**Kick-off: wheeled inspection robot with a six-axis arm**

Our buyer is an integrator that equips outdoor electrical substations, one site at a time. Its customers want patrols without people near live plant: drive the round, read gauges by day or in the dark, open a cabinet door, work a handle. Plan for 60 robots a year.

**Getting around**
- At most 950 mm long, 750 mm wide and 1,100 mm high with the arm folded; at most 95 kg.
- Turns round in a 1.5 m aisle and patrols at 0.9 m/s.
- Drives, stops and works on 10° slopes.
- At least 80 mm of ground clearance. All wheels stay on the ground when one front wheel stands on a 20 mm bump.

**Working**
- 3 kg at the tool flange, tools included. The flange is ISO 9409-1-50-4-M6, because the integrator adds its own tools.
- Grips a handle 1.1 m above ground and 300 mm out from the robot's side, with the tool level.
- Takes hold of objects up to 60 mm across.

**Power**
- 48 V system, four hours of patrol on a charge, recharged overnight.
- The integrator's dock has two sprung contacts with centres 142 mm apart, 184 mm above ground. They meet the robot's front.
- A technician can change the battery on site without taking off the arm or the body covers.

**Surroundings and safety**
- Stands outdoors in rain and dust, up to 40 °C. No IP class is asked for.
- Anyone beside the robot can stop it from either side. It also stops when it touches something in front or behind.
- With power lost, arm and wheels hold still. The robot can then be released and pushed away by hand.

Processes and suppliers are open. Show me the layout first, with the loads behind it.

---

**What the loads are**

Three cases size the robot. On a 10° slope a 95 kg robot needs 95 × 9.81 × sin 10° = 162 N. Rolling drag on gravel, taken as 5% of the weight, adds 47 N. On wheels of 134 mm radius that is 14 N m for each of two driven wheels. The second case is the arm stretched level with 3 kg at its flange. The third is the whole weight on one axle, 470 N a wheel.

**Turning in an aisle without scrubbing**

Four driven wheels that skid round would need about 0.8 × 932 N × 0.2 m = 149 N m to turn. At a 536 mm track that is 37 N m a side, more than the 30 N m two motors are rated for. Castors of the same wheel size with 40 mm of trail each sweep a 348 mm circle. Two of them take 696 of the 750 mm allowed and leave no body between them.

So two wheels drive at the rear, and two omni wheels run free at the front. The robot steers by wheel speed and turns about its rear axle. The farthest bumper corner is 694 mm from that point, a 1.39 m circle.

Each omni wheel carries 24 rollers, twelve large and twelve small, with the small ones nested in the ends of the large. Each roller has two sealed bearings in a 4 mm aluminium spoke.

**Four wheels on uneven ground**

On a rigid frame a 20 mm bump lifts a wheel, perhaps a driven one that also brakes. Springs would let the body lean whenever the arm swings out. The front wheels therefore sit on a 40 × 30 mm aluminium beam that rocks on a 16 mm pin. Rubber buffers stop it after 8.5 mm at a 175 mm radius, or 2.8°. Across the track that is 26 mm. Acetal pads at the beam's ends take a kerb's push.

**Drive and chassis**

Each rear wheel has a 200 W servo with brake and 30:1 gearbox, rated 15 N m and 450°/s. The two motors are 180 mm long and lie end to end in the tub's 375 mm inner width, with 15 mm between them. Each axle has its own two bearings, so the gearbox carries torque only.

The tub is folded from 2.5 mm steel. A 12 kg, 48 V, 25 Ah battery lies low in it. Above stands a 10 mm aluminium deck on eight posts, which carries the arm.

**Where the arm stands**

In the middle of the chassis the arm would put half its weight on the free wheels. It stands 18 mm behind the driven axle, where its weight gives grip. The price is stability to the rear: stretched aft and loaded, the robot tips at an estimated 12°.

**Six joints in three sizes**

By estimated link masses, the level arm asks J2 for (3.4 × 0.26 + 2.4 × 0.49 + 3.4 × 0.63 + 3 × 0.68) × 9.81 = 61 N m. With 2 kg held in the jaws instead, it is about 66 N m. Large joints throughout would add about 1.7 kg at each of three wrist joints and 30 N m at the shoulder, past the 80 N m rating. So there are three sizes:

- **J1 and J2, rated 80 N m.** The motor gives 1.25 × 101 × 0.7 = 88 N m and the gear set carries 87. J1 has a vertical axis and on a 10° slope sees about 66 × sin 10° = 11 N m.
- **J3, rated 40 N m.** It needs (2.4 × 0.15 + 3.4 × 0.29 + 3 × 0.34) × 9.81 = 23 N m, or about 27 N m with 2 kg in the jaws.
- **J4 to J6, rated 10 N m.** J4 needs an estimated 8 N m with 2 kg in the jaws, about as tight as J2. J5 lifts the same load at 0.24 m, 4.7 N m plus the gripper. J6 only rolls the tool.

Strain-wave gears leave room for a hollow shaft. One crossed roller bearing carries each output. At the large joints' 157 N m peak it sees 2 × 157 / 0.0643 = 4.9 kN, against a 20.9 kN rating. The 56 × 3 mm upper arm tube sees 157,000 / 6,280 = 25 MPa. Spring-applied brakes sit on the motor side; at J2, 1.5 × 101 = 151 N m holds the arm without power.

**Gripper and eyes**

A 0.6 N m gear motor turns an M6 screw. With thread friction of 0.15 it pulls about 950 N, which the finger levers turn into about 65 N at each tip. The screw locks itself, and a thrust bearing keeps its pull out of the motor. The pads open to 82 mm.

A camera with four lamps closes the last joint's tail. A depth camera sits above the palm, and a lidar on the hood.

**Making 60 a year**

- **Large shells:** 3 mm ABS, vacuum formed and trimmed. The flanks lean 1.5° to leave the tool. Injection moulds of this size do not suit 60 sets.
- **Hood, box, caps and brackets:** nylon powder printing, which allows bosses and hollows without tools.
- **Joint housings:** milled from aluminium blocks and bored. Castings would still need every bearing seat and thread machined.
- **Pedestal, shafts, rims and flanges:** turned. Flat plates and chassis sheets are cut by laser.

**Cables that turn with the arm**

The arm's power and CAN leads pass from board to board through the hollow shafts. Two 2.8 mm cores and a 2 mm pair fit the smallest 8 mm bore. The three tool leads hang outside in one sleeve, clipped at shoulder, forearm and wrist. Because of it the controller limits the joints to about ±170°, J3 to ±165°.

**Rain, stopping and pushing**

Formed 8 mm rims surround the roof openings, and an O-ring seals the arm's foot. Bulkheads and a lid separate the beam's drained tunnel from the electrics. Stop buttons on both flanks work a safety relay, which lets the drives ramp down and then cuts their torque. Switch strips in both bumpers stop the robot too. They run across 642 of its 644 mm. Strips that ended with the panel between the corner pieces would cover only 290 mm, and leave the wheels' path to contactless sensors. Past the corner pieces the bumper's 6 mm rail stands free for 116 mm, and gives about 2 mm under 100 N at its end. The key's third position opens the wheel brakes. With a flat battery this needs an outside supply at the charging strips.

**Assembly and service**

The tub comes first, then the beam's tunnel, the end walls with the bumpers, the beam, the wheels and the floor electrics. Lower shell, deck, upper shell and fuse shelf follow, then pedestal and shoulder, hood and box, and the rest of the arm. The battery goes in last, from below.

To change it, the robot stands on 160 mm ramps from its service kit, which rise at 10° over 0.9 m and aren't drawn yet. The belly plate hangs in keyholes on its slackened screws until a jack takes it. Five screws release either hood panel to reach the fuses.

**Check against the brief**

- Size: met, 830 × 644 × 962 mm folded.
- Mass: about 80 kg by estimate; to be weighed.
- Aisle: met, 2 × √(615² + 322²) = 1,388 mm, which leaves 56 mm to each side.
- Speed: met, 450°/s gives 1.05 m/s.
- Slope: torque met at the estimated 80 kg, about 12 of 15 N m. At 95 kg the 14 N m hangs on the assumed drag, which must be measured on gravel. Grip and holding are to be tested, since only the rear wheels brake. Working aft leaves just 2° before tipping; this is the layout's weakest point. With the tail downhill the controller bars the arm from reaching aft, so that the robot turns its side to the work; the limits, also for reaching sideways, are to be worked out and tested.
- Clearance: met, 89 mm under the belly plate's screw heads.
- Bump: met, 26 mm.
- Payload and flange: met by calculation, with 66 of 80 N m at J2, 8 of 10 N m at J4 and four M6 threads on a 50 mm circle; J2 and J4 to be tested warm.
- Handle: met. With the tool level at 1.1 m the jaws reach √(570² − 387²) + 264 = 682 mm from the arm's axis, 360 mm beyond the hub caps. Whether the arm can turn the handle or open a door isn't shown: we need the torque and pull from the buyer, to set against J6's 10 N m, the grip and the robot's stability.
- Object width: opening met, 82 mm at the pad tips. The hold on wide objects, where the pads slope, is to be tested.
- Four hours: to be tested. About 160 W of patrol load from 1,200 Wh suggests seven.
- Overnight charge: to be tested. The 5 A fuse means more than five hours.
- Dock: centres met, 142 mm apart and 184 mm above ground. The copper strips lie 53 mm behind the bumper's front, so the dock's contacts must reach over it. Can the buyer's do so? If not, the strips must move forward on springs, so that a wall or a leg still presses the bumper.
- Battery change: arm and covers stay on; to be tried. On the 160 mm ramps the lowered pack leaves 89 + 160 − 150 = 99 mm under it for the jack; 80 mm ramps would leave only about 20 mm.
- Gauges in the dark, rain, dust and 40 °C: to be tested.
- Stopping from both sides: provided; distances to be tested.
- Stopping on contact: provided in front and behind, across 642 of the robot's 644 mm; distances to be tested. The relay's 0.6 s ramp from 0.9 m/s takes 0.9 × 0.6 / 2 = 0.27 m, but the bumper is only 54 mm deep. A shorter ramp with a deeper bumper, or a safe slowdown before contact, must be worked out.
- Holding without power and pushing: brakes and release are provided; to be tested. Release with a flat battery is missed: a small reserve battery must feed it. The brakes must also open only while a button at pushing height is held, or the robot can roll away on a slope; the key sits too low for that, 340 mm above ground. Still to be worked out are the reserve battery's place and charging, a circuit that opens the brakes without the computer, and where the button goes, since even the box's lid is only 542 mm high.
- 60 a year: the processes need no large injection moulds, but machine hours are still to be added up; not costed.

To the buyer: the model that follows doesn't have the new brake release yet. We can't release the robot until that is in, the arm's slope limits and the stop on contact are worked out, and all three are tested, as is the battery change on its ramps.

design.py (build123d, millimetres) builds the pieces and their assembly, and ends with product, the parts list, where each made piece names the folder of its shop programs. Part 1 of 5:

FILE: design.py
"""Wheeled inspection robot with a six-axis arm. The nose points to -x; the left flank faces -y."""

import math
from collections import defaultdict
from dataclasses import dataclass
from functools import cache

from build123d import *


# ---- Wheels
AXLE_X, WHEEL_Y, WHEEL_R = 200, 268, 134
TYRE_W, RIM_D, RIM_FACE = 74, 176, 36
TYRE_CELLS, TYRE_ROWS, TYRE_SIPES = 40, ((118, 11), (101, 10)), 26  # rows: radius, hole
CAP_D, CAP_RISE, CAP_TURN, CAP_BAR, CAP_POCKET = 122, 14, -28, (18, 34), (2, 24, -24, 24, 4)  # a raised bar, with a finger pocket to each side
CAP_NOTCH = (8, 2)  # for a blade
RIM_BORE, RIM_HUB_D, RIM_WEB, RIM_HOLE_D, RIM_HOLE_R = 162, 40, 8, 24, 40
RIM_BACK, RIM_RING_D, RIM_RING_T, RIM_RING_SCREWS = -34, 192, 3, 8
AXLE_D, AXLE_END, KEY_W, KEY_L, KEY_IN, KEY_OUT = 25, 18, 6, 20, 3.5, 2.8  # DIN 6885 key in an 18 mm bore
AXLE_SEATS, AXLE_SHOULDER, AXLE_SEAL = (16, 54), 86, 30  # from the tub's side
AXLE_WASHER_D, AXLE_WASHER_T = 26, 4  # it bridges the rim's bore
GEARBOX, GEARBOX_PCD, GEARBOX_PILOT = 60, 70, 50  # 60 mm servo flange
ROLLER_PAIRS, SPOKE_T, SPOKE_W, SPOKE_TAB = 12, 4, 20, (48, 62)
ROLLERS = {"large": (103, 16.5, 28.5), "small": (114, 15, 16)}  # axis radius, half length, radius of the spoke's head
ROLLER_CUP, ROLLER_FLOOR, ROLLER_PIN = 26, 9.3, (5, 12)
ROLLER_BALL, ROLLER_BUSH_D, ROLLER_RIB = (8, 19, 6, 11), 22, 1  # two sealed 698 bearings: bore, outside, width, inner ring
CORES, CORE_T = {"large": 50, "small": 30}, 6  # the metal inside each half of a roller
OMNI_HUB_D, OMNI_BOSS_D, OMNI_DISC_D, OMNI_PCD, OMNI_HALF = 84, 54, 138, 69, 19
COMB_D, COMB_T, COMB_ROOT, OMNI_NIP, OMNI_SCREWS = 104, 6, 44.3, 0.3, 6  # the hub indexes the spokes, and is narrower so that the discs clamp them
SPOKE_SLOT = SPOKE_T + 0.3  # in hub and discs; it takes the thickest sheet
COVER_D, COVER_Z, COVER_RISE = 156, 32, 14
BEAM_W, BEAM_H, BEAM_HALF, BEAM_PIN_Y, STUB_D, STUB_IN = 40, 30, 226, 205, 20, 44
PIVOT_D, PIVOT_T, PIVOT_FEET, BUFFER_Y, BUFFER_H = 16, 12, (-160, -22, 22, 160), 165, 12
BUSH_D, BUSH_L, BUSH_FLANGE, BUSH_T = 22, 16, 28, 3  # ISO 2795 flanged bush
SLIDE_Y, SLIDE_PAD, SLIDE_SCREWS = 166, (32, 22), [(-9, 0), (9, 0)]  # pads at the beam's ends take a kerb's push
TUNNEL_HALF, TUNNEL_TOP, TUNNEL_LID_T = BEAM_W / 2 + BUSH_T + 0.1, 166, 2  # cross members and lid shut the beam off from the electrics
TUNNEL_SCREWS_Z, TUNNEL_LID_SCREWS, BEAM_SWING = (118, 152), (-140, 0, 140), 14
TUNNEL_LID_PLAY = 0.6  # to each side of the folded tub; sealant fills it

# ---- Chassis
BELLY, TUB_TOP, TUB_X, TUB_Y, TUB_T, TUB_FLANGE = 96, 296, 345, 190, 2.5, 40
FLOOR = BELLY + TUB_T
TUB_EDGE = 0.5  # the floor's ends and the belly plate's rim and keyholes are broken, where a hand reaches under the robot
WALL_T, WALL_BEND, WALL_Z, WALL_FLANGE, WALL_SCREWS_Z = 5, 8, (102, 236), 30, (125, 215)
TRAY_T, TRAY_X, TRAY_LIP = 4, 300, 14.5
TRAY_TOP = TUB_TOP + TRAY_T
POST_H, DECK_T = 70, 10
POSTS = [(x, y) for x in (-245, -60, 92, 275) for y in (-165, 165)]
LEDGE_SCREWS = [(x, y) for x in (-205, 20, 290) for y in (-191, 191)]
TRAY_WINDOWS = [(-250, -42, 44), (-250, 42, 44), (255, 0, 70)]  # x, y, diameter
TRAY_SLOTS = [(-72, -28, -68, 68, 8), (-194, -98, -107, -89, 8), (-194, -98, 89, 107, 8)]  # cable ways
BATTERY, BATTERY_X, BATTERY_PLUG = (230, 290, 150), 25, (12, 120)  # the plug's length and height
BATTERY_SCREWS = [(x, y) for x in (-90, 90) for y in (-120, 120)]
BELLY_HALF, BELLY_LAP, BELLY_SEAL = [(-145, 30, 6), (-105, 30, 4), (-105, 148, 6), (143, 148, 6)], (18, 24), (1, 0.8)  # battery and mated plug go in from below; gasket free and squeezed
BATTERY_Z, KEYHOLE_D, KEYHOLE_SLIDE = BELLY - BELLY_SEAL[1], 12.5, 11
BELLY_SCREWS = [(x, y) for x in (-90, 35, 130) for y in (-160, 160)]  # uneven, so that the plate fits one way only
DRAIN_D, TUNNEL_DRAINS, BAY_DRAINS = 8, [(-AXLE_X, -90), (-AXLE_X, 90)], [(-315, 0), (315, 0)]
CLINCH_HOLE, STUD_L = 8.7, 12  # M6 self-clinching nuts, M4 self-clinching studs
DECK_WINDOWS = [(-240, -80, -128, 128, 12), (-60, 100, -78, 78, 12)]
FASCIA_Y, FASCIA_T, FASCIA_Z = 145, 10, (100, 202)
CORNER_SCREWS = [(165, 140), (165, 185)]  # y, z
BUMPER_Y, BUMPER_Z, BUMPER_H, BUMPER_OUT, RAIL_T, RAIL_SCREWS = 322, 129, 42, 54, 6, (-110, 0, 110)  # as wide as the robot over its hub caps
STRIP_Y, STRIP_Z, STRIP_L, STRIP_H, STRIP_T, STRIP_SCREWS = 71, 184, 120, 17, 8, (-40, 40)
STRIP_SLEEVE = WALL_T + 2  # insulates a strip's screws from the end wall

# ---- Shells
SKIN, BEVEL = 3, 15
DRAFT = 1.5  # the flanks lean in to leave the forming tool
LOWER = (366, 217.5, 193, 303, 43)  # half length, half width, bottom, top, radius of the ends
UPPER = (322, 199, LOWER[3] + 0.5, 383, 24)  # its rim stands clear of the ledge
LEDGE, DECK = LOWER[3], UPPER[3]
END_HEM = 205
ARCH = [(86, 193), (131, 258), (293, 258), (307, 245), (307, END_HEM)]
HATCH = [(-272, 178, 12), (101, 178, 12), (101, 146, 14), (261, 146, 14), (261, 178, 12), (300, 178, 12)]  # half of it; the ledge is the pockets' floor
ROOF_WINDOWS = [(-240, -86, -108, 108, 12), (-60, -18, -68, 68, 12)]  # under hood and box
UPSTAND_H, UPSTAND_W, UPSTAND_DRAFT = 8, 6, 10  # a formed rim keeps rain out of each of these openings
NOSE_X, NOSE_Z, NOSE_Y, NOSE_ANGLE, NOSE_DRAFT = -290, 245, 70, 20, 3
SONAR_D, SONAR_SIDE, SONAR_END, SONAR_NOSE = 22, (325, 259), (157, 242), (-335, 268)
HANDLE_X, HANDLE_SPAN, HANDLE_D, HANDLE_H, HANDLE_R, HANDLE_TAP = 191, 130, 8, 33, 12, 9
VENT_Z, VENT_PITCH, VENT_H, VENT_SHIFT = 355, 11.2, 5, 10.5
VENTS = [(-238, -201), (-192, -160), (-151, -124), (-116, -94), (-86, -70), (-58.5, -53.5), (-42.5, -37.5)]
POCKET_X, POCKET_TOP, POCKET_R, POCKET_DEPTH, POCKET_BLEND = (112, 250), 357, 22, 42, 8
FILTER, FILTER_T = (-243, -22, -49, 7), 3  # behind the slots, from their top row
STOP_X, SWITCH_Z, STOP_HOLE, KEY_HOLE = -278, 340, 16.2, 22.3  # IEC 60947-5-1 panel holes

# ---- Hood, lidar and equipment box
HOOD_Y, HOOD_LEAN, HOOD_TOP, SILL = 145, 14.5, 502, 422
HOOD = [(-309, DECK), (-269, HOOD_TOP), (-110, HOOD_TOP), (-74, SILL)]  # side view, from the nose back
PANEL_T, PANEL_BORDER, PANEL_TAIL = 8, 15, (115, 153)
PANEL_SCREWS = [(-294, 397), (-259, 491), (-118, 491), (16, 412), (120, 397)]
VISOR_Y, VISOR_Z = 75, 397
HOOD_WINDOW = [(-280, 400, 6), (-253, 480, 6), (-125, 480, 6), (-96, 400, 6)]  # a hand's way in behind each side panel
HOOD_SCREWS = [(-287, -52), (-287, 52), (-64, -95), (-64, 95)]
LIDAR_X, LIDAR_D, LIDAR_H, LIDAR_SEAT, LIDAR_WINDOW, LIDAR_PCD = -206, 115, 82, 4, (16, 61), 80
LIDAR_PORT, LIDAR_PORT_ANGLE = 9, -28
SERVICE = (-95, 464)  # y, z of the capped socket
BOX_PLAN = [(-88, 64), (-20, 64), (-20, 125), (128, 125), (158, 45)]
BOX_REAR, BOX_SEAM, BOX_TOP, BOX_CHIN = 140, 505, 542, (434, 464)
BOX_VENTS, BOX_VENT_PITCH = 16, 6.2
BOX_SCREWS = [(x, y) for x in (-2, 110) for y in (-108, 108)]
LID_SCREWS = [(x, y) for x in (-12, 120) for y in (-116, 116)]

# ---- Electrics: length, width, height, where they stand
UNITS = {
    "Wheel drive": ((75, 110, 35), [(290, -80), (290, 80)]),
    "Converter 24 V": ((56, 90, 32), [(-134, -92)]),
    "Converter 12 V": ((56, 90, 32), [(-134, 92)]),
    "Contactor": ((46, 50, 56), [(-285, -75)]),
    "Main fuse": ((30, 80, 45), [(-220, 0)]),
    "Shunt regulator": ((90, 100, 34), [(45, 0)]),
    "Computer": ((140, 150, 56), [(-152, 0)]),
    "Safety relay": ((90, 70, 24), [(165, -85)]),
    "Radio router": ((90, 80, 30), [(165, 85)]),
    "Inertial unit": ((36, 30, 20), [(165, 0)]),
    "Arm controller": ((126, 160, 47), [(54, 0)]),
}
ON_FLOOR = ("Wheel drive", "Converter 24 V", "Converter 12 V", "Contactor")
ON_TRAY = ("Computer", "Shunt regulator", "Safety relay", "Radio router", "Inertial unit")
SOCKETS_UP = (*ON_FLOOR, "Main fuse")
UNIT_FOOT, UNIT_EAR, SOCKET = 2, 6, 4
SHELF, SHELF_T, SHELF_POST = (-238, -84, -88, 88, 6), 3, 90  # fuses and isolator stand in the hood, behind either side panel
SHELF_TOP = TRAY_TOP + UNIT_FOOT + SHELF_POST + SHELF_T
BOARD_T, POWER_BOARD, POWER_BOARD_X, POWER_POST = 1.6, (110, 140), -143, 10
POWER_TERMINALS = {"24 V": (-1, -40), "plus": (-1, -25), "contactor": (-1, -9), "minus": (-1, 8), "drives": (-1, 36), "charge": (1, -40), "12 V": (1, -26), "left": (1, -10), "right": (1, 4), "shunt": (1, 18), "arm": (1, 36)}  # edge, x
PRECHARGE_PLUG, ARM_FUSE = (22, -64), (POWER_TERMINALS["arm"][1], 38)
POWER_HOLES = [(x, y) for x in (-50, 50) for y in (-65, 0, 65)]
ANTENNA, ANTENNA_T = (12, 102, 470, 488), 3  # on each flank inside the plastic box
ANTENNA_Y = BOX_PLAN[2][1] - SKIN - ANTENNA_T / 2
FAN_X, FAN_Y, FAN, FAN_T, FAN_PLATE = -150, 158, 60, 15, 5
FAN_FEET, FAN_EARS = [(-14, -14), (14, -14)], [(-25, -25), (25, 25)]

# ---- Arm
ARM_X, J1_Z, UPPER_ARM, FOREARM = 218, 540, 340, 230
UPPER_ARM_RISE, FOREARM_RISE, TOOL_RISE = 10.6, 23.5, 10.5
PEDESTAL_D, FOOT_D, FOOT_H, FOOT_PCD, PORT_Z, GLAND = 107, 132, 18, 119, -120, 16
FOOT_PIN_HOLE, FOOT_PIN_DEPTH, FOOT_SLOT_L = 5.02, 7, 7  # one dowel stands in a hole, the other in a slot that points at it
PORT_SCREWS = [(y, z) for y in (-11, 11) for z in (-15, 15)]
SEAM, WALL, CAP_H = 2, 2.5, 14
CAP_WELL, CAP_NOTCH_Z = 7.4, 9.5  # above that height the screw's well in a cap's flat band is open to the rim
HUB_BLEND, COLLAR_BLEND = 4, 11  # where a neck runs into its barrel
HUB_TOP, NECK_GAP, NECK_SCREW_Z, NECK_SUNK = 11, 1, 5.8, 0.3
TUBES = {"Upper arm tube": (56, 3), "Forearm tube": (49, 2.5)}
COLLAR_WALL, COLLAR_DEPTH, COLLAR_SCREW = 6, 17, 7
RING_SCREWS, SPIGOT, DOWEL, DOWEL_IN = 12, 3.5, (4, 12), 7  # a link is centred in the output bearing and clocked by a dowel
SPLINE_PILOT, CUP_PILOT, CUP_FLANGE, PILOT_PLAY = 2, 1.5, 3, 0.02  # the recesses that centre both splines
LIP_W, SEAL_RISE, SEAL_W, WAVE_GAP = 3.5, 6, 3, 1.6  # output seal, grease seals on the rotor shaft, fitted height of its wave washer
HEAD_POST, HEAD_H, BRAKE_T, BRAKE_EAR = 13, 5, 12, 3  # the motor's read head stands between brake and board
CODE_D, CODE_T, CODE_TRACK, CODE_GAP, SENSOR_H = 34.5, 2.2, 27, 0.4, 0.9  # nonius discs with 1.5 mm poles, for the iC-MU150
CLIP_SEAT, CLIP_EAR, CLIP_SCREWS, LOOM_D = 2.5, 3, [(0, -12), (0, 12)], 11
LOOM_LEADS = [(-1.9, -1.1), (1.9, -1.1), (0, 2.2)]  # across the sleeve
GASKET_T, GASKET_GAP, WASHER_T, RING_GAP = 2, 1.4, 0.5, 0.15  # foam under each cap, sealing washers, play under a bearing ring


@dataclass(frozen=True)
class Drive:
    """One size of arm joint. Its origin is the seam."""

    name: str
    od: float
    length: float
    cross: tuple  # crossed roller bearing: bore, outside, width, rollers' circle, roller
    ring: tuple  # bearing ring: thickness, screw
    seal: tuple  # bore, outside
    size: int  # strain wave frame size
    spline: tuple  # circular spline: outside, width, bolt circle, screw
    cup: tuple  # flexspline: length; outside, bore, bolt circle, screws and screw of a cup's boss or a hat's brim
    room: float  # the housing's bore round the gear
    motor: tuple  # outside, stack, end winding, bore of the stator, bore of the rotor
    ball: tuple  # rotor bearing: bore, outside, width, inner ring
    output: tuple  # output flange: shoulder, bolt circle, screws, screw
    brake: tuple  # body, bolt circle, flats of the hub
    tube: float
    board: float
    screws: int  # in each ring that carries the torque by friction
    cap_post: float
    torque: tuple  # rated, peak, degrees a second

    teeth = property(lambda s: 2.54 * s.size)
    bore = property(lambda s: s.od - 2 * WALL)
    pcd = property(lambda s: s.od - 12)  # cap posts
    case_pcd = property(lambda s: s.od - 11)
    ring_pcd = property(lambda s: s.cross[1] + 8)
    groove = property(lambda s: {17: 16.2, 15: 14.3}[s.ball[0]])  # DIN 471
    z_ring = property(lambda s: -s.ring[0])
    z_spigot = property(lambda s: s.z_ring - SPIGOT)
    z_output = property(lambda s: s.z_spigot - 0.5)
    z_bearing = property(lambda s: s.z_ring - s.cross[2])
    z_spline = property(lambda s: s.z_bearing - (10 if s.spline[0] > s.output[0] else 9))
    z_spring = property(lambda s: s.z_spline + s.ball[2] + WAVE_GAP)
    z_cup = property(lambda s: s.z_spline - s.cup[0])
    z_step = property(lambda s: s.z_cup - 1.5)
    z_case = property(lambda s: s.z_step - 4)
    z_posts = property(lambda s: s.cap_post - s.length)
    z_seal = property(lambda s: s.z_case - 7)
    z_stack = property(lambda s: s.z_case - 3 - s.motor[2] - s.motor[1])
    z_wall = property(lambda s: s.z_stack - s.motor[2] - 1)
    z_brake = property(lambda s: s.z_wall - s.ball[2] - 1.5)
    z_code = property(lambda s: s.z_brake - BRAKE_T - 0.5)
    z_head = property(lambda s: s.z_brake - BRAKE_EAR - HEAD_POST)
    z_board = property(lambda s: s.z_head - HEAD_H)
    lead_r = property(lambda s: s.motor[0] / 2 - 4)  # where the motor's leads leave its case


LARGE = Drive("large", 104, 126.5, (50, 80, 13, 64.3, 4.9), (7, 4), (60, 72), 25, (85, 10, 75, 4), (32, 40, 20, 30, 8, 5), 88, (70, 18, 5, 51, 40), (17, 26, 5, 19.9), (58, 40, 8, 5), (55, 63, 21), 12, 74, 12, 55, (80, 157, 140))
MEDIUM = Drive("medium", 96, 114.5, (50, 80, 13, 64.3, 4.9), (7, 3), (60, 72), 20, (70, 7.5, 62, 3), (29, 32, 16, 24, 8, 4), 77, (70, 10, 5, 51, 40), (15, 24, 5, 17.9), (58, 40, 8, 5), (55, 63, 21), 10, 74, 12, 45, (40, 82, 180))
SMALL = Drive("small", 88, 101, (40, 65, 10, 52, 3.8), (5, 3), (48, 58), 14, (50, 6, 44, 3), (23.5, 60, 48, 54, 8, 3), 70, (50, 8, 4, 35, 26), (15, 24, 5, 17.9), (50, 31, 6, 4), (37, 44, 19), 10, 66, 6, 45, (10, 28, 180))
NECKS = {LARGE: (100, 90, 4), SMALL: (80, 70, 3)}  # a neck on that joint's output: outside, hub, screw
NECK_SCREW_COUNT = {LARGE: 8, SMALL: 4}  # under the rubber band

# Housings: size, distance of the neck behind the seam, its diameter, its reach from the axis, length
SHOULDER = (LARGE, 62, NECKS[LARGE][0], 65, LARGE.length)
UPPER_ROOT = (LARGE, 50, 68, 68, 100)
ELBOW = (MEDIUM, 56, 68, 64, MEDIUM.length)
FORE_ROOT = (MEDIUM, 45, 61, 64, 90)
WRIST_1 = (SMALL, 50, 61, 60, SMALL.length)
WRIST = (SMALL, 50, NECKS[SMALL][0], 56, SMALL.length)

# ---- Tools, along the last axis from its seam; x is up
FLANGE_D, FLANGE_RING, FLANGE_Z, FLANGE_PCD = 86, 21, 27.5, 50  # ISO 9409-1-50-4-M6
CONE_Z, NECK_D, NECK_PCD, CONE_LEAD_Z = 47, 46, 38, 37
CONE_LEAD_D, CONE_SPOT_D, CONE_SPOT_R = 9, 11, 28  # the hole for the tools' leads starts on a spot face
PALM_Z, PALM_X, PALM_Y, RIBS, RIB_PITCH = (72, 126), 22, 22, 6, 5.5
DRIVER_WAY, DRIVER_WALL = 6, 1.2  # a bead under the camera's shroud keeps this wall over the way to a neck screw
GRIP_MOTOR_Z, GRIP_MOTOR_L, GRIP_MOTOR_PCD, GRIP_SCREW_L, NUT_Z, NUT = 88, 42, 22, 40, 113, (14, 22, 20)
THRUST_D, THRUST_W, THRUST_Z = 14, 5, 92.5  # F6-14M ball thrust bearing on the screw's collar
FINGER_PIVOT, FINGER_BALL, LEVER_T, JAW_Z, JAW_GAP, JAW_BACK, PAD_T = (22, 116), 8.5, 8, (130, 214), 5, 10, 2
LEVER_TOE, HOOK_H, HOOK_L, HOOK_ANGLE = 12, 3.5, 6, 25  # the round in the nut; the pad's hook still leans inward at full opening
EYE_X, EYE_Z, EYE, EYE_SCREWS = 53, 113, (25, 90, 25), (-22.5, 22.5)
HEAD, HEAD_CORNER, HEAD_L, BEZEL, BEZEL_L, BEZEL_FACE = 86, 17, 61, 74, 43, 30
LAMP_PITCH, LAMP_D, LENS_D, LIGHT_SENSOR, LIGHT_SENSOR_D = 38, 15, 27, (26, 0), 6
LAMP_BOARD, LAMP_POST = 63, 8
LAMP_BOARD_Z = BEZEL_FACE - 3 - LAMP_POST - BOARD_T
LAMP_SCREWS = [(x, y) for x in (-26.5, 26.5) for y in (-26.5, 26.5)]

CUT, KEEP = Mode.SUBTRACT, Mode.INTERSECT
DOWN = (Align.CENTER, Align.CENTER, Align.MAX)
UP = (Align.CENTER, Align.CENTER, Align.MIN)
SIDES = (-1, 1)
CLEAR = {2.5: 2.9, 3: 3.4, 4: 4.5, 5: 5.5, 6: 6.6}  # ISO 273 medium
PITCH = {2.5: 0.45, 3: 0.5, 4: 0.7, 5: 0.8, 6: 1, 16: 1.5}
PILOT, PLAY = 2.3, 0.4  # for 2.9 tapping screws; a side, where metal moves in printed nylon
STRETCH, TIGHT = 0.022, 0.02  # rubber bands and caps are that share under size; bearing seats are N7


# ======== Sketches and features that many pieces use

def sin(degrees):
    return math.sin(math.radians(degrees))


def cos(degrees):
    return math.cos(math.radians(degrees))


def tan(degrees):
    return math.tan(math.radians(degrees))


def circle_of(d, count, start=0):
    return [(d / 2 * cos(start + k * 360 / count), d / 2 * sin(start + k * 360 / count)) for k in range(count)]


def level(z, down=False):
    """A plane across z that looks up, or down with y turned round."""
    return Plane((0, 0, z), x_dir=(1, 0, 0), z_dir=(0, 0, -1 if down else 1))


def both_sides(half):
    """A closed outline from its half at positive y."""
    return [*half, *[(p[0], -p[1], *p[2:]) for p in half[::-1]]]


def both_ends(half):
    """A closed outline from its half at positive x."""
    return [*half, *[(-p[0], *p[1:]) for p in half[::-1]]]


def oblong(x0, x1, y0, y1, r=0):
    return [(x0, y0, r), (x1, y0, r), (x1, y1, r), (x0, y1, r)]


def octagon(across, corner):
    a, b = across / 2, across / 2 - corner
    return both_sides([(-a, b), (-b, a), (b, a), (a, b)])


def outline(points, plane=Plane.XY):
    """A face through the points; a third number rounds that corner."""
    face = Face(Wire.make_polygon([p[:2] for p in points]))
    for x, y, r in (p for p in points if len(p) > 2 and p[2]):
        face = face.fillet_2d(r, [min(face.vertices(), key=lambda v: math.hypot(v.X - x, v.Y - y))])
    return plane * face


def inset(points, by):
    """The outline moved inward, edge by edge."""
    turn = math.copysign(by, sum(a[0] * b[1] - a[1] * b[0] for a, b in zip(points, points[1:] + points[:1]))) * math.copysign(1, by)
    moved = []
    for a, p, b in zip(points[-1:] + points[:-1], points, points[1:] + points[:1]):
        u, v = (Vector(p[:2]) - Vector(a[:2])).normalized(), (Vector(b[:2]) - Vector(p[:2])).normalized()
        shift = Vector(-u.Y - v.Y, u.X + v.X) * (turn / (1 + u.dot(v)))
        moved.append((p[0] + shift.X, p[1] + shift.Y, *p[2:]))
    return moved


def prism(points, start, end, plane=Plane.XY, mode=Mode.ADD):
    extrude(outline(points, plane.offset(start)), end - start, dir=plane.z_dir, mode=mode)


def turned(profile, mode=Mode.ADD, plane=Plane.XY):
    """Revolves (diameter, z) points; a third number chamfers that corner."""
    corners, points = [Vector(p[0] / 2, p[1]) for p in profile], []
    for k, (p, corner) in enumerate(zip(profile, corners)):
        near = (corners[k - 1], corners[(k + 1) % len(corners)])
        points += [corner + (q - corner).normalized() * p[2] for q in near] if len(p) > 2 else [corner]
    revolve(plane * outline([(p.X, p.Y) for p in points], Plane.XZ), Axis(plane.origin, plane.z_dir), mode=mode)


def sleeve(bore, outside, z0, z1, edge=0, mode=Mode.ADD):
    ends = (edge,) if edge else ()
    turned([(bore, z0), (outside, z0, *ends), (outside, z1, *ends), (bore, z1)], mode)


def pins(plane, spots, d, height, mode=Mode.ADD):
    with Locations(plane), Locations(*spots):
        Cylinder(d / 2, height, align=UP, mode=mode)


def holes(plane, spots, d, depth):
    with Locations(plane), Locations(*spots):
        Cylinder(d / 2, depth, align=DOWN, mode=CUT)


def countersinks(plane, spots, screw, depth, sunk=0.1):
    """Clearance holes for ISO 10642 screws, whose heads end that far under the plane."""
    top = 1.12 * screw + sunk
    holes(plane, spots, CLEAR[screw], depth)
    with Locations(plane), Locations(*spots):
        Cone(CLEAR[screw] / 2, top, top - CLEAR[screw] / 2, align=DOWN, mode=CUT)


def folded(path, t, radius):
    """The section of a bent sheet, from the corners of its outer face, which turns left at every bend."""
    outer, inner = [], []
    for k, p in enumerate(path):
        ways = [(Vector(b) - Vector(a)).normalized() for a, b in zip(path[max(k - 1, 0):k + 1], path[max(k - 1, 0) + 1:k + 2])]
        u, v = ways[0], ways[-1]
        q = Vector(p) + Vector(-u.Y - v.Y, u.X + v.X) * (t / (1 + u.dot(v)))
        left = u.cross(v).Z
        outer.append((*p, 0 if abs(left) < 1e-6 else radius + t * (left > 0)))
        inner.append((q.X, q.Y, 0 if abs(left) < 1e-6 else radius + t * (left < 0)))
    return outer + inner[::-1]


def dome(d, z, rise, foot):
    """A solid of revolution with a spherical top, standing on z = foot."""
    edges = [Edge.make_three_point_arc((d / 2, 0, z), (d / 4, 0, z + dome_height(d, rise, d / 4)), (0, 0, z + rise))]
    edges += Wire.make_polygon([(0, 0, z + rise), (0, 0, foot), (d / 2, 0, foot), (d / 2, 0, z)], close=False).edges()
    return Solid.revolve(Face(Wire(edges)), 360, Axis.Z)


def dome_height(d, rise, r):
    sphere = (d * d / 4 + rise * rise) / (2 * rise)
    return rise - sphere + math.sqrt(sphere * sphere - r * r)


# ======== Chassis

def unit_screws(name):
    """Where the screws of an electrical unit go, about its middle."""
    length, width, _ = UNITS[name][0]
    return [(x, side * (width / 2 + UNIT_EAR)) for side in SIDES for x in ((-length / 2 + 10, length / 2 - 10) if length > 100 else (0,))]


def unit_holes(names):
    return [(x + u, y + v) for name in names for x, y in UNITS[name][1] for u, v in unit_screws(name)]


PIVOT_X = [-AXLE_X + end * (TUNNEL_HALF + PIVOT_T / 2) for end in SIDES]
PIVOT_SCREWS = [(x, y) for x in PIVOT_X for y in PIVOT_FEET]
WALL_SCREW_X = TUB_X - WALL_FLANGE + 10
BEAM_WINDOW = oblong(-AXLE_X - TUNNEL_HALF - 0.1, -AXLE_X + TUNNEL_HALF + 0.1, WHEEL_R - BEAM_H / 2 - BEAM_SWING, WHEEL_R + BEAM_H / 2 + BEAM_SWING, 3)
BELLY_OPENING = both_sides(BELLY_HALF)
BELLY_PLATE = oblong(BELLY_HALF[0][0] - BELLY_LAP[0], BELLY_HALF[-1][0] + BELLY_LAP[0], -BELLY_HALF[-1][1] - BELLY_LAP[1], BELLY_HALF[-1][1] + BELLY_LAP[1], 12)
TUB_SIDE_HOLES = [
    (AXLE_X, WHEEL_R, GEARBOX_PILOT + 0.6),
    *[(AXLE_X + u, WHEEL_R + v, CLEAR[5]) for u, v in circle_of(GEARBOX_PCD, 4, 45)],
    *[(end * WALL_SCREW_X, z, CLEAR[5]) for end in SIDES for z in WALL_SCREWS_Z],
    *[(x, z, CLEAR[6]) for x in PIVOT_X for z in TUNNEL_SCREWS_Z],
]


def tub_path():
    lip = TUB_Y - TUB_FLANGE
    return [(-lip, TUB_TOP), (-TUB_Y, TUB_TOP), (-TUB_Y, BELLY), (TUB_Y, BELLY), (TUB_Y, TUB_TOP), (lip, TUB_TOP)]


def make_tub():
    with BuildPart() as tub:
        prism(folded(tub_path(), TUB_T, TUB_T), -TUB_X, TUB_X, Plane.YZ)
        for end in SIDES:  # the upper corners clear the round ends of the shell, and its sensors
            prism([(end * TRAY_X, TUB_TOP + 1), (end * TRAY_X, TUB_TOP - 49), (end * TUB_X, TUB_TOP - 57), (end * TUB_X, TUB_TOP + 1)], -TUB_Y, TUB_Y, Plane.XZ, CUT)
            prism([(end * (TUB_X - TUB_EDGE), BELLY), (end * TUB_X, BELLY), (end * TUB_X, BELLY + TUB_EDGE)], -TUB_Y, TUB_Y, Plane.XZ, CUT)
        prism(BEAM_WINDOW, -TUB_Y, TUB_Y, Plane.XZ, CUT)
        for x, z, d in TUB_SIDE_HOLES:
            holes(Plane.XZ.offset(TUB_Y), [(x, z)], d, 2 * TUB_Y)
        prism(BELLY_OPENING, BELLY, FLOOR, mode=CUT)
        holes(level(FLOOR), TUNNEL_DRAINS + BAY_DRAINS, DRAIN_D, TUB_T)
        holes(level(TUB_TOP), POSTS, CLINCH_HOLE, TUB_T)
        holes(level(FLOOR), PIVOT_SCREWS, CLEAR[6], TUB_T)
        holes(level(FLOOR), BELLY_SCREWS, CLINCH_HOLE, TUB_T)
        holes(level(FLOOR), unit_holes(ON_FLOOR), 4, TUB_T)
    return tub.part


STRIP_HOLES = [(side * STRIP_Y + u, STRIP_Z) for side in SIDES for u in STRIP_SCREWS]
END_WALL_HOLES = [
    *[(y, BUMPER_Z, CLEAR[5]) for y in RAIL_SCREWS],
    *[(side * y, z, CLEAR[3]) for side in SIDES for y, z in CORNER_SCREWS],
    *[(y, z, 14) for y, z in STRIP_HOLES],  # the charging strips' sleeves pass here
    (55, BUMPER_Z, 8),  # lead of the bumper switch
]


def end_wall_path():
    y = TUB_Y - TUB_T
    return [(TUB_X - WALL_FLANGE, -y), (TUB_X, -y), (TUB_X, y), (TUB_X - WALL_FLANGE, y)]


def make_end_wall():
    """Drawn at the tail; the one at the nose is turned round."""
    with BuildPart() as wall:
        prism(folded(end_wall_path(), WALL_T, WALL_BEND), *WALL_Z)
        for u, z, d in END_WALL_HOLES:
            holes(Plane.YZ.offset(TUB_X), [(u, z)], d, WALL_T)
        holes(Plane.XZ.offset(TUB_Y), [(WALL_SCREW_X, z) for z in WALL_SCREWS_Z], 5, 2 * TUB_Y)
    return wall.part


def flank_y(shell, z):
    return shell[1] - (z - shell[2]) * tan(DRAFT)


def end_x(shell, z):
    return shell[0] - (z - shell[2]) * tan(DRAFT)


def bevel_plane(x, side):
    """On the middle of the lower shell's bevel, looking out."""
    top, low = Vector(x, side * (flank_y(LOWER, LEDGE) - BEVEL), LEDGE), Vector(x, side * flank_y(LOWER, LEDGE - BEVEL * cos(DRAFT)), LEDGE - BEVEL * cos(DRAFT))
    return Plane((top + low) / 2, x_dir=(1, 0, 0), z_dir=(low - top).cross(Vector(-side, 0, 0)))


HANDLE_FEET = [(end * HANDLE_X + u * HANDLE_SPAN / 2, 0) for end in SIDES for u in SIDES]
TRAY_NOTCH = (NOSE_X + 12, 84)  # round the nose recess
FAN_SCREWS = [(FAN_X + u, side * (FAN_Y + v)) for side in SIDES for u, v in FAN_FEET]
POWER_POSTS = [(POWER_BOARD_X + x, y) for x, y in POWER_HOLES]


def tray_path():
    """The tray's upper face; its lips lie behind the bevel and carry the handles."""
    under = bevel_plane(0, 1).offset(-SKIN)
    down = Vector(0, under.z_dir.Z, -under.z_dir.Y)
    corner = under.origin + down * ((TRAY_TOP - under.origin.Z) / down.Z)
    tip = corner + down * TRAY_LIP
    return [(tip.Y, tip.Z), (corner.Y, TRAY_TOP), (-corner.Y, TRAY_TOP), (-tip.Y, tip.Z)]


def make_tray():
    with BuildPart() as tray:
        prism(folded(tray_path(), TRAY_T, TRAY_T), -TRAY_X, TRAY_X, Plane.YZ)
        prism(oblong(-TRAY_X - 20, TRAY_NOTCH[0], -TRAY_NOTCH[1], TRAY_NOTCH[1], 6), TUB_TOP, TRAY_TOP, mode=CUT)
        for slot in TRAY_SLOTS:
            prism(oblong(*slot), TUB_TOP, TRAY_TOP, mode=CUT)
        for x, y, d in TRAY_WINDOWS:
            holes(level(TRAY_TOP), [(x, y)], d, TRAY_T)
        holes(level(TRAY_TOP), POSTS, CLEAR[6], TRAY_T)
        holes(level(TRAY_TOP), LEDGE_SCREWS + unit_holes(ON_TRAY) + FAN_SCREWS, 4, TRAY_T)
        for side in SIDES:
            holes(bevel_plane(0, side), HANDLE_FEET, CLEAR[4], SKIN + TRAY_T + 1)
    return tray.part


FOOT_SCREWS, FOOT_DOWELS = circle_of(FOOT_PCD, 6, 30), circle_of(FOOT_PCD, 2)


def make_deck():
    edge = [(-295, 26, 6), (-295, 140, 10), (-260, 140, 7), (-260, 178, 8), (106, 178, 8), (106, 146, 8), (260, 146, 8), (260, 178, 8), (295, 178, 10)]
    with BuildPart() as deck:
        prism(both_sides([(-266, 26, 7), *edge]), 0, DECK_T)
        for window in DECK_WINDOWS:
            prism(oblong(*window), 0, DECK_T, mode=CUT)
        holes(level(DECK_T), [(ARM_X, 0)], 92, DECK_T)
        countersinks(level(DECK_T), POSTS, 6, DECK_T)
        holes(level(DECK_T), [(ARM_X + u, v) for u, v in FOOT_SCREWS], 5, DECK_T)
        holes(level(DECK_T), [(ARM_X + u, v) for u, v in FOOT_DOWELS], 4.97, DECK_T)
        holes(level(DECK_T), HOOD_SCREWS + BOX_SCREWS, 5, DECK_T)
        holes(level(DECK_T), unit_holes(["Arm controller"]), 4, DECK_T)
    return deck.part


def make_belly_plate():
    """Carries the battery, which is changed with the robot on 160 mm ramps. With its screws slackened it hangs in its keyholes, until a jack takes it and it is slid forward."""
    with BuildPart() as plate:
        prism(BELLY_PLATE, 0, TUB_T)
        chamfer(plate.edges().group_by(Axis.Z)[0], TUB_EDGE)
        holes(level(TUB_T), [(BATTERY_X + x, y) for x, y in BATTERY_SCREWS], CLEAR[6], TUB_T)
        with BuildSketch():
            with Locations(*[(x + KEYHOLE_SLIDE / 2, y) for x, y in BELLY_SCREWS]):
                SlotCenterToCenter(KEYHOLE_SLIDE, CLEAR[6])
                with Locations((KEYHOLE_SLIDE / 2, 0)):
                    Circle(KEYHOLE_D / 2)
        extrude(amount=TUB_T, mode=CUT)
        with Locations(*[(x + KEYHOLE_SLIDE, y) for x, y in BELLY_SCREWS]):  # the slots stay square, for the screws' heads
            Cone(KEYHOLE_D / 2 + TUB_EDGE, KEYHOLE_D / 2 - TUB_EDGE, 2 * TUB_EDGE, align=(Align.CENTER, Align.CENTER, Align.MIN), mode=CUT)
    return plate.part


def make_belly_gasket():
    with BuildPart() as gasket:
        prism(BELLY_PLATE, 0, BELLY_SEAL[0])
        prism(BELLY_OPENING, 0, BELLY_SEAL[0], mode=CUT)
        holes(level(BELLY_SEAL[0]), BELLY_SCREWS, CLINCH_HOLE, BELLY_SEAL[0])
    return gasket.part


def make_end_seal():
    """Foam between the tub's floor and an end wall."""
    half = TUB_Y - TUB_T - 1
    with BuildPart() as seal:
        prism(oblong(TUB_X - WALL_T - WALL_BEND, TUB_X, -half, half), 0, 5)
    return seal.part


def make_fuse_shelf():
    """Stands on four posts over the computer."""
    with BuildPart() as shelf:
        prism(oblong(*SHELF), 0, SHELF_T)
        holes(level(SHELF_T), unit_holes(["Computer"]), CLEAR[4], SHELF_T)
        holes(level(SHELF_T), unit_holes(["Main fuse"]), 4, SHELF_T)
        holes(level(SHELF_T), POWER_POSTS, 3, SHELF_T)
    return shelf.part


def make_fascia(charging=False):
    """The black panel between the corner pieces, hollow behind; at the nose it carries the charging strips."""
    face = Plane.YZ.offset(TUB_X + FASCIA_T)
    with BuildPart() as fascia:
        prism(oblong(-FASCIA_Y, FASCIA_Y, *FASCIA_Z), -FASCIA_T, 0, face)
        prism(inset(oblong(-FASCIA_Y, FASCIA_Y, *FASCIA_Z, 3), SKIN), -FASCIA_T, -SKIN, face, CUT)
        pins(face.offset(-FASCIA_T), [(y, BUMPER_Z) for y in RAIL_SCREWS], 14, FASCIA_T)
        holes(face, [(y, BUMPER_Z) for y in RAIL_SCREWS], CLEAR[5], FASCIA_T)
        holes(face, [END_WALL_HOLES[-1][:2]], END_WALL_HOLES[-1][2], FASCIA_T)
        if charging:
            for side in SIDES:
                prism(oblong(side * 5, side * 137, 160, 198, 3), 0, 5, face)
                prism(oblong(side * STRIP_Y - STRIP_L / 2 - 0.3, side * STRIP_Y + STRIP_L / 2 + 0.3, STRIP_Z - STRIP_H / 2 - 0.3, STRIP_Z + STRIP_H / 2 + 0.3, 5), -1, 5, face, CUT)
            pins(face.offset(-FASCIA_T - STRIP_SLEEVE), STRIP_HOLES, 12, FASCIA_T + STRIP_SLEEVE - 1.5)
            holes(face, STRIP_HOLES, CLEAR[4], FASCIA_T + STRIP_SLEEVE)
    return fascia.part


def make_corner(side):
    """A ribbed corner piece with its upright frame; each kind serves two opposite corners."""
    low, top = 104, FASCIA_Z[1]
    plan = [(308, TUB_Y), (TUB_X, TUB_Y), (TUB_X, FASCIA_Y + 0.5), (TUB_X + 12, FASCIA_Y + 0.5), (TUB_X + 12, TUB_Y + 9, 12), (308, TUB_Y + 9)]
    with BuildPart() as corner:
        prism(plan, low, top)
        for k in range(6):
            z = 124 + 12.5 * k
            prism([(312, TUB_Y + 5), (TUB_X + 8, TUB_Y + 5), (TUB_X + 8, TUB_Y - 2), (TUB_X + 18, TUB_Y - 2), (TUB_X + 18, TUB_Y + 17, 16), (312, TUB_Y + 17, 3)], z, z + 6)
        frame = [(FASCIA_Y + 0.5, top), (FASCIA_Y + 0.5, 122, 6), (TUB_Y - 1, 122, 14), (TUB_Y - 1, top)]
        prism(frame, TUB_X + 10, TUB_X + 21, Plane.YZ)
        prism(oblong(FASCIA_Y + 6, TUB_Y - 7, 134, top - 6, 3), TUB_X + 15, TUB_X + 22, Plane.YZ, CUT)
        prism([(TUB_X + 3, low), (TUB_X + 22, low), (TUB_X + 22, low + 19)], -TUB_Y - 20, -FASCIA_Y, Plane.XZ, CUT)
        prism(oblong(TUB_X + FASCIA_T, TUB_X + 22, low - 1, BUMPER_Z + BUMPER_H / 2 + 1), -TUB_Y - 20, -FASCIA_Y, Plane.XZ, CUT)  # the bumper passes here, and its rail is backed
        prism([(TUB_Y + 3, low), (TUB_Y + 20, low), (TUB_Y + 20, low + 17)], 300, TUB_X + 22, Plane.YZ, CUT)
        prism(oblong(300, WALL_SCREW_X + 7, WALL_SCREWS_Z[0] - 6.5, WALL_SCREWS_Z[0] + 6.5), -TUB_Y - 4, -TUB_Y, Plane.XZ, CUT)  # room for a screw head
        holes(Plane((TUB_X, 0, 0), (0, -1, 0), (-1, 0, 0)), [(-y, z) for y, z in CORNER_SCREWS], PILOT, 12)
        if side < 0:
            mirror(about=Plane.XZ, mode=Mode.REPLACE)
    return corner.part


def bumper_section():
    """Across the bumper: out from the rail, and up. The switch strip lies in the groove."""
    half = BUMPER_H / 2
    return both_sides([(4, 5), (0, 5), (0, half), (BUMPER_OUT * 0.55, half, 40), (BUMPER_OUT, half - 6, 13)])


def make_bumper():
    with BuildPart() as bumper:
        prism(bumper_section(), -BUMPER_Y, BUMPER_Y, Plane.XZ)
    return bumper.part


def make_bumper_rail():
    with BuildPart() as rail:
        prism(oblong(-BUMPER_Y + 1, BUMPER_Y - 1, -BUMPER_H / 2 + 1, BUMPER_H / 2 - 1, 2), 0, RAIL_T)
        holes(level(RAIL_T), [(y, 0) for y in RAIL_SCREWS], 5, RAIL_T)
        holes(level(RAIL_T), [(END_WALL_HOLES[-1][0], 0)], END_WALL_HOLES[-1][2], RAIL_T)
    return rail.part


def make_charging_strip():
    with BuildPart() as strip:
        prism(oblong(-STRIP_L / 2, STRIP_L / 2, -STRIP_H / 2, STRIP_H / 2, 5), 0, STRIP_T)
        holes(level(0, down=True), [(u, 0) for u in STRIP_SCREWS], 4, 5.2)
    return strip.part


def make_fan_bracket():
    middle = Plane.XZ.offset(FAN_PLATE).shift_origin((0, -FAN_PLATE, FAN / 2 + 5))
    with BuildPart() as bracket:
        prism(both_ends([(FAN / 2 + 1, 0), (FAN / 2 + 1, FAN + 6, 3)]), 0, FAN_PLATE, Plane.XZ)
        prism(both_ends([(FAN / 2 + 1, -22, 3), (FAN / 2 + 1, 0)]), 0, 3)
        holes(middle, [(0, 0)], FAN - 3, FAN_PLATE)
        with BuildSketch(middle):  # finger guard; outside, the shell's slots are the guard
            for r in (23.5, 16.5, 9.5):
                Circle(r)
                Circle(r - 1.5, mode=CUT)
            Rectangle(FAN, 2)
            Rectangle(2, FAN)
        extrude(amount=-2)
        holes(middle, FAN_EARS, CLEAR[3], FAN_PLATE)
        holes(level(3), FAN_FEET, CLEAR[4], 3)
    return bracket.part


def make_power_board():
    with BuildPart() as board:
        prism(oblong(-POWER_BOARD[0] / 2, POWER_BOARD[0] / 2, -POWER_BOARD[1] / 2, POWER_BOARD[1] / 2), 0, BOARD_T)
        holes(level(BOARD_T), POWER_HOLES, 3.2, BOARD_T)
        holes(level(BOARD_T), [ARM_FUSE], 2.4, BOARD_T)  # its holder's peg
    return board.part


# ======== Shells

def shell_body(shell, wall=0, below=0):
    """The solid inside a shell's outer face, or inside its inner face."""
    bottom, top, r = shell[2] - below, shell[3] - wall, shell[4] - wall
    with BuildPart() as body:
        prism(both_ends([(end_x(shell, bottom) - wall, bottom), (end_x(shell, top) - wall, top, r)]), -300, 300, Plane.XZ)
        prism(both_ends([(flank_y(shell, bottom) - wall, bottom), (flank_y(shell, top) - wall, top)]), -400, 400, Plane.YZ, KEEP)
        chamfer([e for e in body.edges() if abs(e.center().Y) > 100 and e.center().Z > bottom + 1], BEVEL - 0.58 * wall)
        fillet([e for e in body.edges() if abs(e.center().Y) > 100 and e.center().Z > bottom + 1], 6 - wall)
    return body.part


def nose_recess(wall=0):
    front = -LOWER[0] - 30
    plan = both_sides([(front, NOSE_Y + (NOSE_X - front) * tan(NOSE_ANGLE)), (NOSE_X, NOSE_Y, 12 + wall)])
    with BuildPart() as recess:
        rows = [outline(inset(plan, -wall / cos(NOSE_DRAFT) - (z - NOSE_Z) * tan(NOSE_DRAFT)), level(z)) for z in (NOSE_Z - wall, LEDGE + 5)]
        loft(rows, ruled=True)
        fillet(recess.edges().group_by(Axis.Z)[0].filter_by(lambda e: e.center().X > front + 5), 3 + wall)
    return recess.part


HATCH_OUTLINE = both_sides(HATCH)


def with_upstands(solid, openings, z, wall):
    """A platform is formed over each opening, and its top is trimmed out."""
    with BuildPart() as raised:
        for opening in openings:
            foot = outline(opening, level(z - wall)).outer_wire().offset_2d(UPSTAND_W - wall * tan(45 - UPSTAND_DRAFT / 2))
            extrude(Face(foot), UPSTAND_H, dir=(0, 0, 1), taper=UPSTAND_DRAFT)
        fillet(raised.edges().group_by(Axis.Z)[-1], 5 - wall)
    with BuildPart() as body:
        add([solid, raised.part])
        fillet([e for e in body.edges().filter_by_position(Axis.Z, z - wall - 0.01, z - wall + 0.01) if raised.part.distance_to(e @ 0.5) < 0.01], 1.5 + wall)
    return body.part


def lower_solid(wall=0, below=0):
    whole, recess = shell_body(LOWER, wall, below), nose_recess(wall)
    with BuildPart() as body:
        add(whole - recess)
        fillet(new_edges(whole, recess, combined=body.part), 5 - wall)
    return with_upstands(body.part, [HATCH_OUTLINE], LEDGE, wall)


def upper_solid(wall=0, below=0):
    return with_upstands(shell_body(UPPER, wall, below), [oblong(*window) for window in ROOF_WINDOWS], DECK, wall)


def flank_plane(shell, x, z, side):
    return Plane((x, side * flank_y(shell, z), z), x_dir=(1, 0, 0), z_dir=(0, side * cos(DRAFT), sin(DRAFT)))


def end_plane(shell, y, z, end):
    return Plane((end * end_x(shell, z), y, z), x_dir=(0, end, 0), z_dir=(end * cos(DRAFT), 0, sin(DRAFT)))


def nose_plane(side):
    """On a cheek of the nose recess, at its sensor."""
    x, z = SONAR_NOSE
    out = Vector(-sin(NOSE_ANGLE), -side * cos(NOSE_ANGLE), 0)
    spot = Vector(x, side * (NOSE_Y + (NOSE_X - x) * tan(NOSE_ANGLE)), z) - out * ((z - NOSE_Z) * tan(NOSE_DRAFT))
    return Plane(spot, z_dir=out * cos(NOSE_DRAFT) + Vector(0, 0, sin(NOSE_DRAFT)))


NOSE_CAMERA_X = -332
NOSE_CAMERA_SCREWS = [(NOSE_CAMERA_X, -16), (NOSE_CAMERA_X, 16)]


def arch_cut(end):
    """What is trimmed from the skirt round one axle, in side view."""
    points = [(ARCH[0][0] - 6 * 45 / 65, LOWER[2] - 6), *[(*p, 4) for p in ARCH[1:4]], (ARCH[4][0], LOWER[2] - 6)]
    return [(end * p[0], *p[1:]) for p in points]


def make_lower_shell():
    with BuildPart() as shell:
        add(lower_solid())
        add(lower_solid(SKIN, 1), mode=CUT)
        for end in SIDES:
            prism(oblong(end * ARCH[4][0], end * (LOWER[0] + 10), LOWER[2] - 6, END_HEM), -300, 300, Plane.XZ, CUT)
            for side in SIDES:
                prism(arch_cut(end), side * 150, side * 300, Plane.XZ, CUT)
                holes(flank_plane(LOWER, end * SONAR_SIDE[0], SONAR_SIDE[1], side).offset(1), [(0, 0)], SONAR_D, 12)
            holes(Plane((end * 380, 0, SONAR_END[1]), (0, 1, 0), (end, 0, 0)), [(side * SONAR_END[0], 0) for side in SIDES], SONAR_D, 40)
        prism(HATCH_OUTLINE, LEDGE, LEDGE + UPSTAND_H, mode=CUT)
        holes(level(LEDGE), LEDGE_SCREWS, CLEAR[4], SKIN)
        holes(level(NOSE_Z), NOSE_CAMERA_SCREWS, CLEAR[3], SKIN)
        holes(level(NOSE_Z), [(NOSE_CAMERA_X + 12, 0)], 8, SKIN)
        for side in SIDES:
            holes(bevel_plane(0, side).offset(1), HANDLE_FEET, HANDLE_D + 1, SKIN + 2)  # the handles stand on the tray
            holes(nose_plane(side).offset(1), [(0, 0)], SONAR_D, SKIN + 2)
    return shell.part


def vent_slots():
    return [(x0 + VENT_SHIFT * (row % 2), x1 + VENT_SHIFT * (row % 2), VENT_Z - row * VENT_PITCH) for row in range(5) for x0, x1 in VENTS]


def pocket_cut(grow=0, bottom=LEDGE - 6):
    (x0, x1), r = POCKET_X, POCKET_R + grow
    return [(x0 - grow, bottom), (x1 + grow, bottom), (x1 + grow, POCKET_TOP + grow, r), (x0 - grow, POCKET_TOP + grow, r)]


FOOT_CORD = 3  # the O-ring between roof and foot
FOOT_WAY = FOOT_D + 1.6 * FOOT_CORD


def make_upper_shell():
    with BuildPart() as shell:
        add(upper_solid())
        add(upper_solid(SKIN, 1), mode=CUT)
        with BuildSketch(Plane.XZ):
            for x0, x1, z in vent_slots():
                with Locations(((x0 + x1) / 2, z)):
                    SlotOverall(x1 - x0, VENT_H) if x1 - x0 > VENT_H else Circle(VENT_H / 2)
            with Locations((STOP_X, SWITCH_Z)):
                Circle(STOP_HOLE / 2)
        extrude(amount=250, both=True, mode=CUT)
        prism(pocket_cut(), -250, 250, Plane.XZ, CUT)
        holes(Plane((-340, 0, SWITCH_Z), z_dir=(-1, 0, 0)), [(0, 0)], KEY_HOLE, 40)
        for window in ROOF_WINDOWS:
            prism(oblong(*window), DECK, DECK + UPSTAND_H, mode=CUT)
        holes(level(DECK), [(ARM_X, 0)], FOOT_WAY, SKIN)
        holes(level(DECK), HOOD_SCREWS + BOX_SCREWS, CLEAR[6], SKIN)
        holes(level(DECK), unit_holes(["Arm controller"]), CLEAR[5], SKIN)
    return shell.part

def make_side_pocket():
    """The grip recess behind each flank's window; z looks out, and z = 0 is glued to the shell."""
    middle = sum(POCKET_X) / 2

    def shape(grow):
        return [(p[0] - middle, p[1] - LEDGE, *p[2:]) for p in pocket_cut(grow, LEDGE + 0.6)]

    def blank(wall):
        with BuildPart() as body:
            prism(shape(wall), 2.5 - wall - POCKET_DEPTH, 0)
            fillet(body.edges().group_by(Axis.Z)[0].filter_by(lambda e: e.center().Y > 1), POCKET_BLEND + wall)
        return body.part

    with BuildPart() as pocket:
        add(blank(2.5))
        prism(shape(7), -2, 0)
        add(blank(0), mode=CUT)
        prism([(0, -2), (0.6, -2), (0.6 + POCKET_DEPTH * tan(DRAFT), -POCKET_DEPTH), (0, -POCKET_DEPTH)], -middle, middle, Plane.YZ, CUT)  # level with the ledge
    return pocket.part


def make_arch_trim():
    """The black edging behind the skirt; y = 0 is the skirt's hem."""
    edge = [(x, z - LOWER[2]) for x, z in ARCH]
    path = [(-x, y) for x, y in edge[::-1]] + edge
    closed = path + [(path[-1][0], -100), (path[0][0], -100)]
    seen, hidden = inset(closed, 7)[:len(path)], inset(closed, -12)[:len(path)]
    with BuildPart() as trim:
        band = [(x, max(y, END_HEM - LOWER[2]) if abs(x) > 290 else y) for x, y in seen + hidden[::-1]]
        prism(band, 0, SKIN)
        for end in SIDES:  # room for the corner sensors
            holes(level(SKIN), [(end * SONAR_SIDE[0], SONAR_SIDE[1] - LOWER[2])], SONAR_D + 4, SKIN)
    return trim.part


def make_handle():
    half = HANDLE_SPAN / 2
    with BuildPart() as handle:
        with BuildLine(Plane.XZ) as path:
            FilletPolyline((-half, 0), (-half, HANDLE_H), (half, HANDLE_H), (half, 0), radius=HANDLE_R)
        with BuildSketch(Plane((-half, 0, 0))):
            Circle(HANDLE_D / 2)
        sweep(path=path.line)
        holes(level(0, down=True), [(-half, 0), (half, 0)], 4, HANDLE_TAP)
    return handle.part


# ======== Hood and equipment box

def hood_y(z):
    return HOOD_Y - (z - DECK) * tan(HOOD_LEAN)


def hood_flank(side):
    """On the leaning flank of hood and box; y runs up the slope on the left, down it on the right."""
    return Plane((0, side * HOOD_Y, DECK), x_dir=(1, 0, 0), z_dir=(0, side * cos(HOOD_LEAN), sin(HOOD_LEAN)))


def on_flank(points, side):
    return [(p[0], -side * (p[1] - DECK) / cos(HOOD_LEAN), *p[2:]) for p in points]


def slope_plane(a, b, y, z):
    """On the hood's face from corner a to corner b, looking out; x runs from a to b."""
    along = Vector(b[0] - a[0], 0, b[1] - a[1]).normalized()
    return Plane((a[0] + (z - a[1]) * along.X / along.Z, y, z), x_dir=along, z_dir=(-along.Z, 0, along.X))


def leaning_body(side_view, wall=0):
    with BuildPart() as body:
        prism(side_view, -HOOD_Y, HOOD_Y, Plane.XZ)
        prism(both_ends([(hood_y(z) - wall / cos(HOOD_LEAN), z) for z in (DECK - 5, HOOD_TOP + 5)]), -400, 400, Plane.YZ, KEEP)
    return body.part


def panel_bosses(spots, outer):
    """Bosses behind both flanks for the side panels' screws."""
    for side in SIDES:
        pins(hood_flank(side).offset(-11), on_flank(spots, side), 9, 10)
    add(outer, mode=KEEP)
    for side in SIDES:
        holes(hood_flank(side), on_flank(spots, side), PILOT, 12)


VISOR = slope_plane(HOOD[0], HOOD[1], 0, VISOR_Z)
VISOR_L = (HOOD_TOP - VISOR_Z) / VISOR.x_dir.Z
SERVICE_PLANE = slope_plane(HOOD[2], HOOD[3], *SERVICE)
LIDAR_SCREWS = circle_of(LIDAR_PCD, 4, 45)
LIDAR_LEAD = (LIDAR_X + LIDAR_D / 2 + 11, 0)


def make_hood():
    view = [HOOD[0], (*HOOD[1], 10), (*HOOD[2], 10), HOOD[3], (HOOD[3][0], DECK)]
    outer = leaning_body(view)
    with BuildPart() as hood:
        add(outer)
        room = inset(view, SKIN)
        add(leaning_body([(room[0][0] - 2, DECK - 3), *[(*p[:2], 7) for p in room[1:3]], room[3], (room[4][0], DECK - 3)], SKIN), mode=CUT)
        prism(oblong(-3, VISOR_L - 2, -VISOR_Y - 3, VISOR_Y + 3), -6, -1, VISOR)
        prism(oblong(HOOD[0][0] + 3, HOOD_SCREWS[0][0] + 10, -70, 70, 2), DECK, DECK + SKIN)
        panel_bosses(PANEL_SCREWS[:3], outer)
        for side in SIDES:
            prism(on_flank(HOOD_WINDOW, side), -SKIN - 1, 1, hood_flank(side), CUT)
        prism(oblong(0, VISOR_L + 20, -VISOR_Y, VISOR_Y), -3, 1, VISOR, CUT)
        prism(oblong(10, VISOR_L - 14, -VISOR_Y + 14, VISOR_Y - 14, 6), -8, 0, VISOR, CUT)
        for x, y in HOOD_SCREWS[2:]:
            prism(oblong(HOOD[3][0] - 1, x + 8, y - 10, y + 10), DECK, DECK + SKIN)
        holes(level(DECK + SKIN), HOOD_SCREWS, CLEAR[5], SKIN)
        holes(level(HOOD_TOP), [(LIDAR_X + u, v) for u, v in LIDAR_SCREWS], CLEAR[4], SKIN)
        holes(level(HOOD_TOP), [LIDAR_LEAD], 14, SKIN)
        holes(SERVICE_PLANE, [(0, 0)], 24.4, SKIN + 1)
    return hood.part


def make_visor():
    """The dark panel let into the hood's face, with its raised shield."""
    with BuildPart() as visor:
        prism(oblong(0.3, VISOR_L - 3, -VISOR_Y + 0.3, VISOR_Y - 0.3), -3, -0.5)
        shield = both_sides([(8, VISOR_Y - 6, 24), (VISOR_L - 3, VISOR_Y - 6)])
        loft([outline(shield, level(-0.5)), outline(inset(shield, 4), level(6))], ruled=True)
        prism(inset(shield, 9), -3, 3.5, mode=CUT)
    return visor.part


def panel_outline(side):
    return on_flank([HOOD[0], (*HOOD[1], 14), (*HOOD[2], 14), (*HOOD[3], 16), (PANEL_TAIL[0], SILL, 12), (PANEL_TAIL[1], DECK)], side)


def make_hood_panel(side):
    with BuildPart() as panel:
        prism(panel_outline(side), 0, PANEL_T)
        field = [(*p[:2], 16 + PANEL_BORDER if k == 3 else 3.5) for k, p in enumerate(inset(panel_outline(side), PANEL_BORDER))]
        prism(field, PANEL_T - 1, PANEL_T, mode=CUT)
        holes(level(PANEL_T), on_flank(PANEL_SCREWS, side), CLEAR[3], PANEL_T)
    return panel.part


def make_lidar_seat():
    with BuildPart() as seat:
        sleeve(40, LIDAR_D - 5, 0, LIDAR_SEAT)
        holes(level(LIDAR_SEAT), LIDAR_SCREWS, CLEAR[4], LIDAR_SEAT)
    return seat.part


def make_lidar_cowl():
    """Covers the lidar's lead where it goes down into the hood."""
    with BuildPart() as cowl:
        prism([(-10, 0), (14, 0), (11, 20, 10), (-10, 20)], -16, 16, Plane.XZ)
        prism([(-11, -1), (11.5, -1), (9, 17.5, 8), (-11, 17.5)], -13, 13, Plane.XZ, CUT)
    return cowl.part


def box_body(wall=0):
    front, x0, x1 = BOX_PLAN[0][0] + wall, BOX_PLAN[0][0] + 38 + wall, BOX_PLAN[3][0] - wall
    with BuildPart() as body:
        prism([(*p, 8 - wall) for p in inset(both_sides(BOX_PLAN), wall)], SILL - 6, BOX_SEAM + wall)
        chin, brow = BOX_CHIN[0] + wall / 2, BOX_CHIN[1] + wall / 2
        prism([(x0, DECK), (x1, DECK), (x1, chin), (x1 + 32, brow), (x1 + 32, BOX_TOP), (front - 1, BOX_TOP), (front - 1, brow + 8), (x0, chin)], -HOOD_Y, HOOD_Y, Plane.XZ, KEEP)
        add(leaning_body(oblong(HOOD[3][0] + 0.5 + wall, BOX_REAR - wall, DECK - wall, SILL - wall), wall))
    return body.part


def make_box():
    outer = box_body()
    with BuildPart() as box:
        add(outer)
        add(box_body(SKIN), mode=CUT)
        for side in SIDES:
            prism(oblong(-14, BOX_REAR - 1, side * 99, side * (HOOD_Y - 2)), DECK, DECK + SKIN)
        pins(level(BOX_SEAM - 14), LID_SCREWS, 13, 14)
        panel_bosses(PANEL_SCREWS[3:], outer)
        holes(level(BOX_SEAM), LID_SCREWS, PILOT, 14)
        holes(level(DECK + SKIN), BOX_SCREWS, CLEAR[5], SKIN)
        for x, y in HOOD_SCREWS[2:]:
            prism(oblong(x - 12, x, y - 10.5, y + 10.5), DECK, DECK + SKIN + 0.5, mode=CUT)
        with BuildSketch(Plane.XZ):
            with Locations((48, SILL + 15)), GridLocations(BOX_VENT_PITCH, 0, BOX_VENTS, 1):
                Rectangle(2.5, 19)
        extrude(amount=HOOD_Y, mode=CUT)
    return box.part


def make_box_lid():
    plan, height = inset(both_sides(BOX_PLAN), 1), BOX_TOP - BOX_SEAM
    with BuildPart() as lid:
        prism([(*p, 8) for p in plan], 0, height)
        chamfer(lid.edges().group_by(Axis.Z)[-1], 2.5)
        prism([(*p, 5) for p in inset(plan, SKIN)], 0, height - SKIN, mode=CUT)
        pins(level(0), LID_SCREWS, 11.5, height - 1)
        holes(level(height), LID_SCREWS, 6.5, height - SKIN)
        holes(level(height), LID_SCREWS, CLEAR[3], height)
    return lid.part


# ======== Drive wheels; z runs outward along the axle

def make_axle_housing():
    """z = 0 lies on the tub's side."""
    (inner, outer), seat = AXLE_SEATS, 47 - TIGHT
    with BuildPart() as housing:
        turned([(GEARBOX_PILOT + 0.1, 0, 0.5), (82, 0, 0.5), (82, 8, 0.5), (56, 8), (56, outer + 19.5, 1), (seat, outer + 19.5, 0.5), (seat, outer), (42, outer), (42, inner + 12), (seat, inner + 12), (seat, 3, 0.5), (GEARBOX_PILOT + 0.1, 3)])
        holes(level(8), circle_of(GEARBOX_PCD, 4, 45), CLEAR[5], 8)
    return housing.part


AXLE_TIP = WHEEL_Y + RIM_FACE - TUB_Y - 1
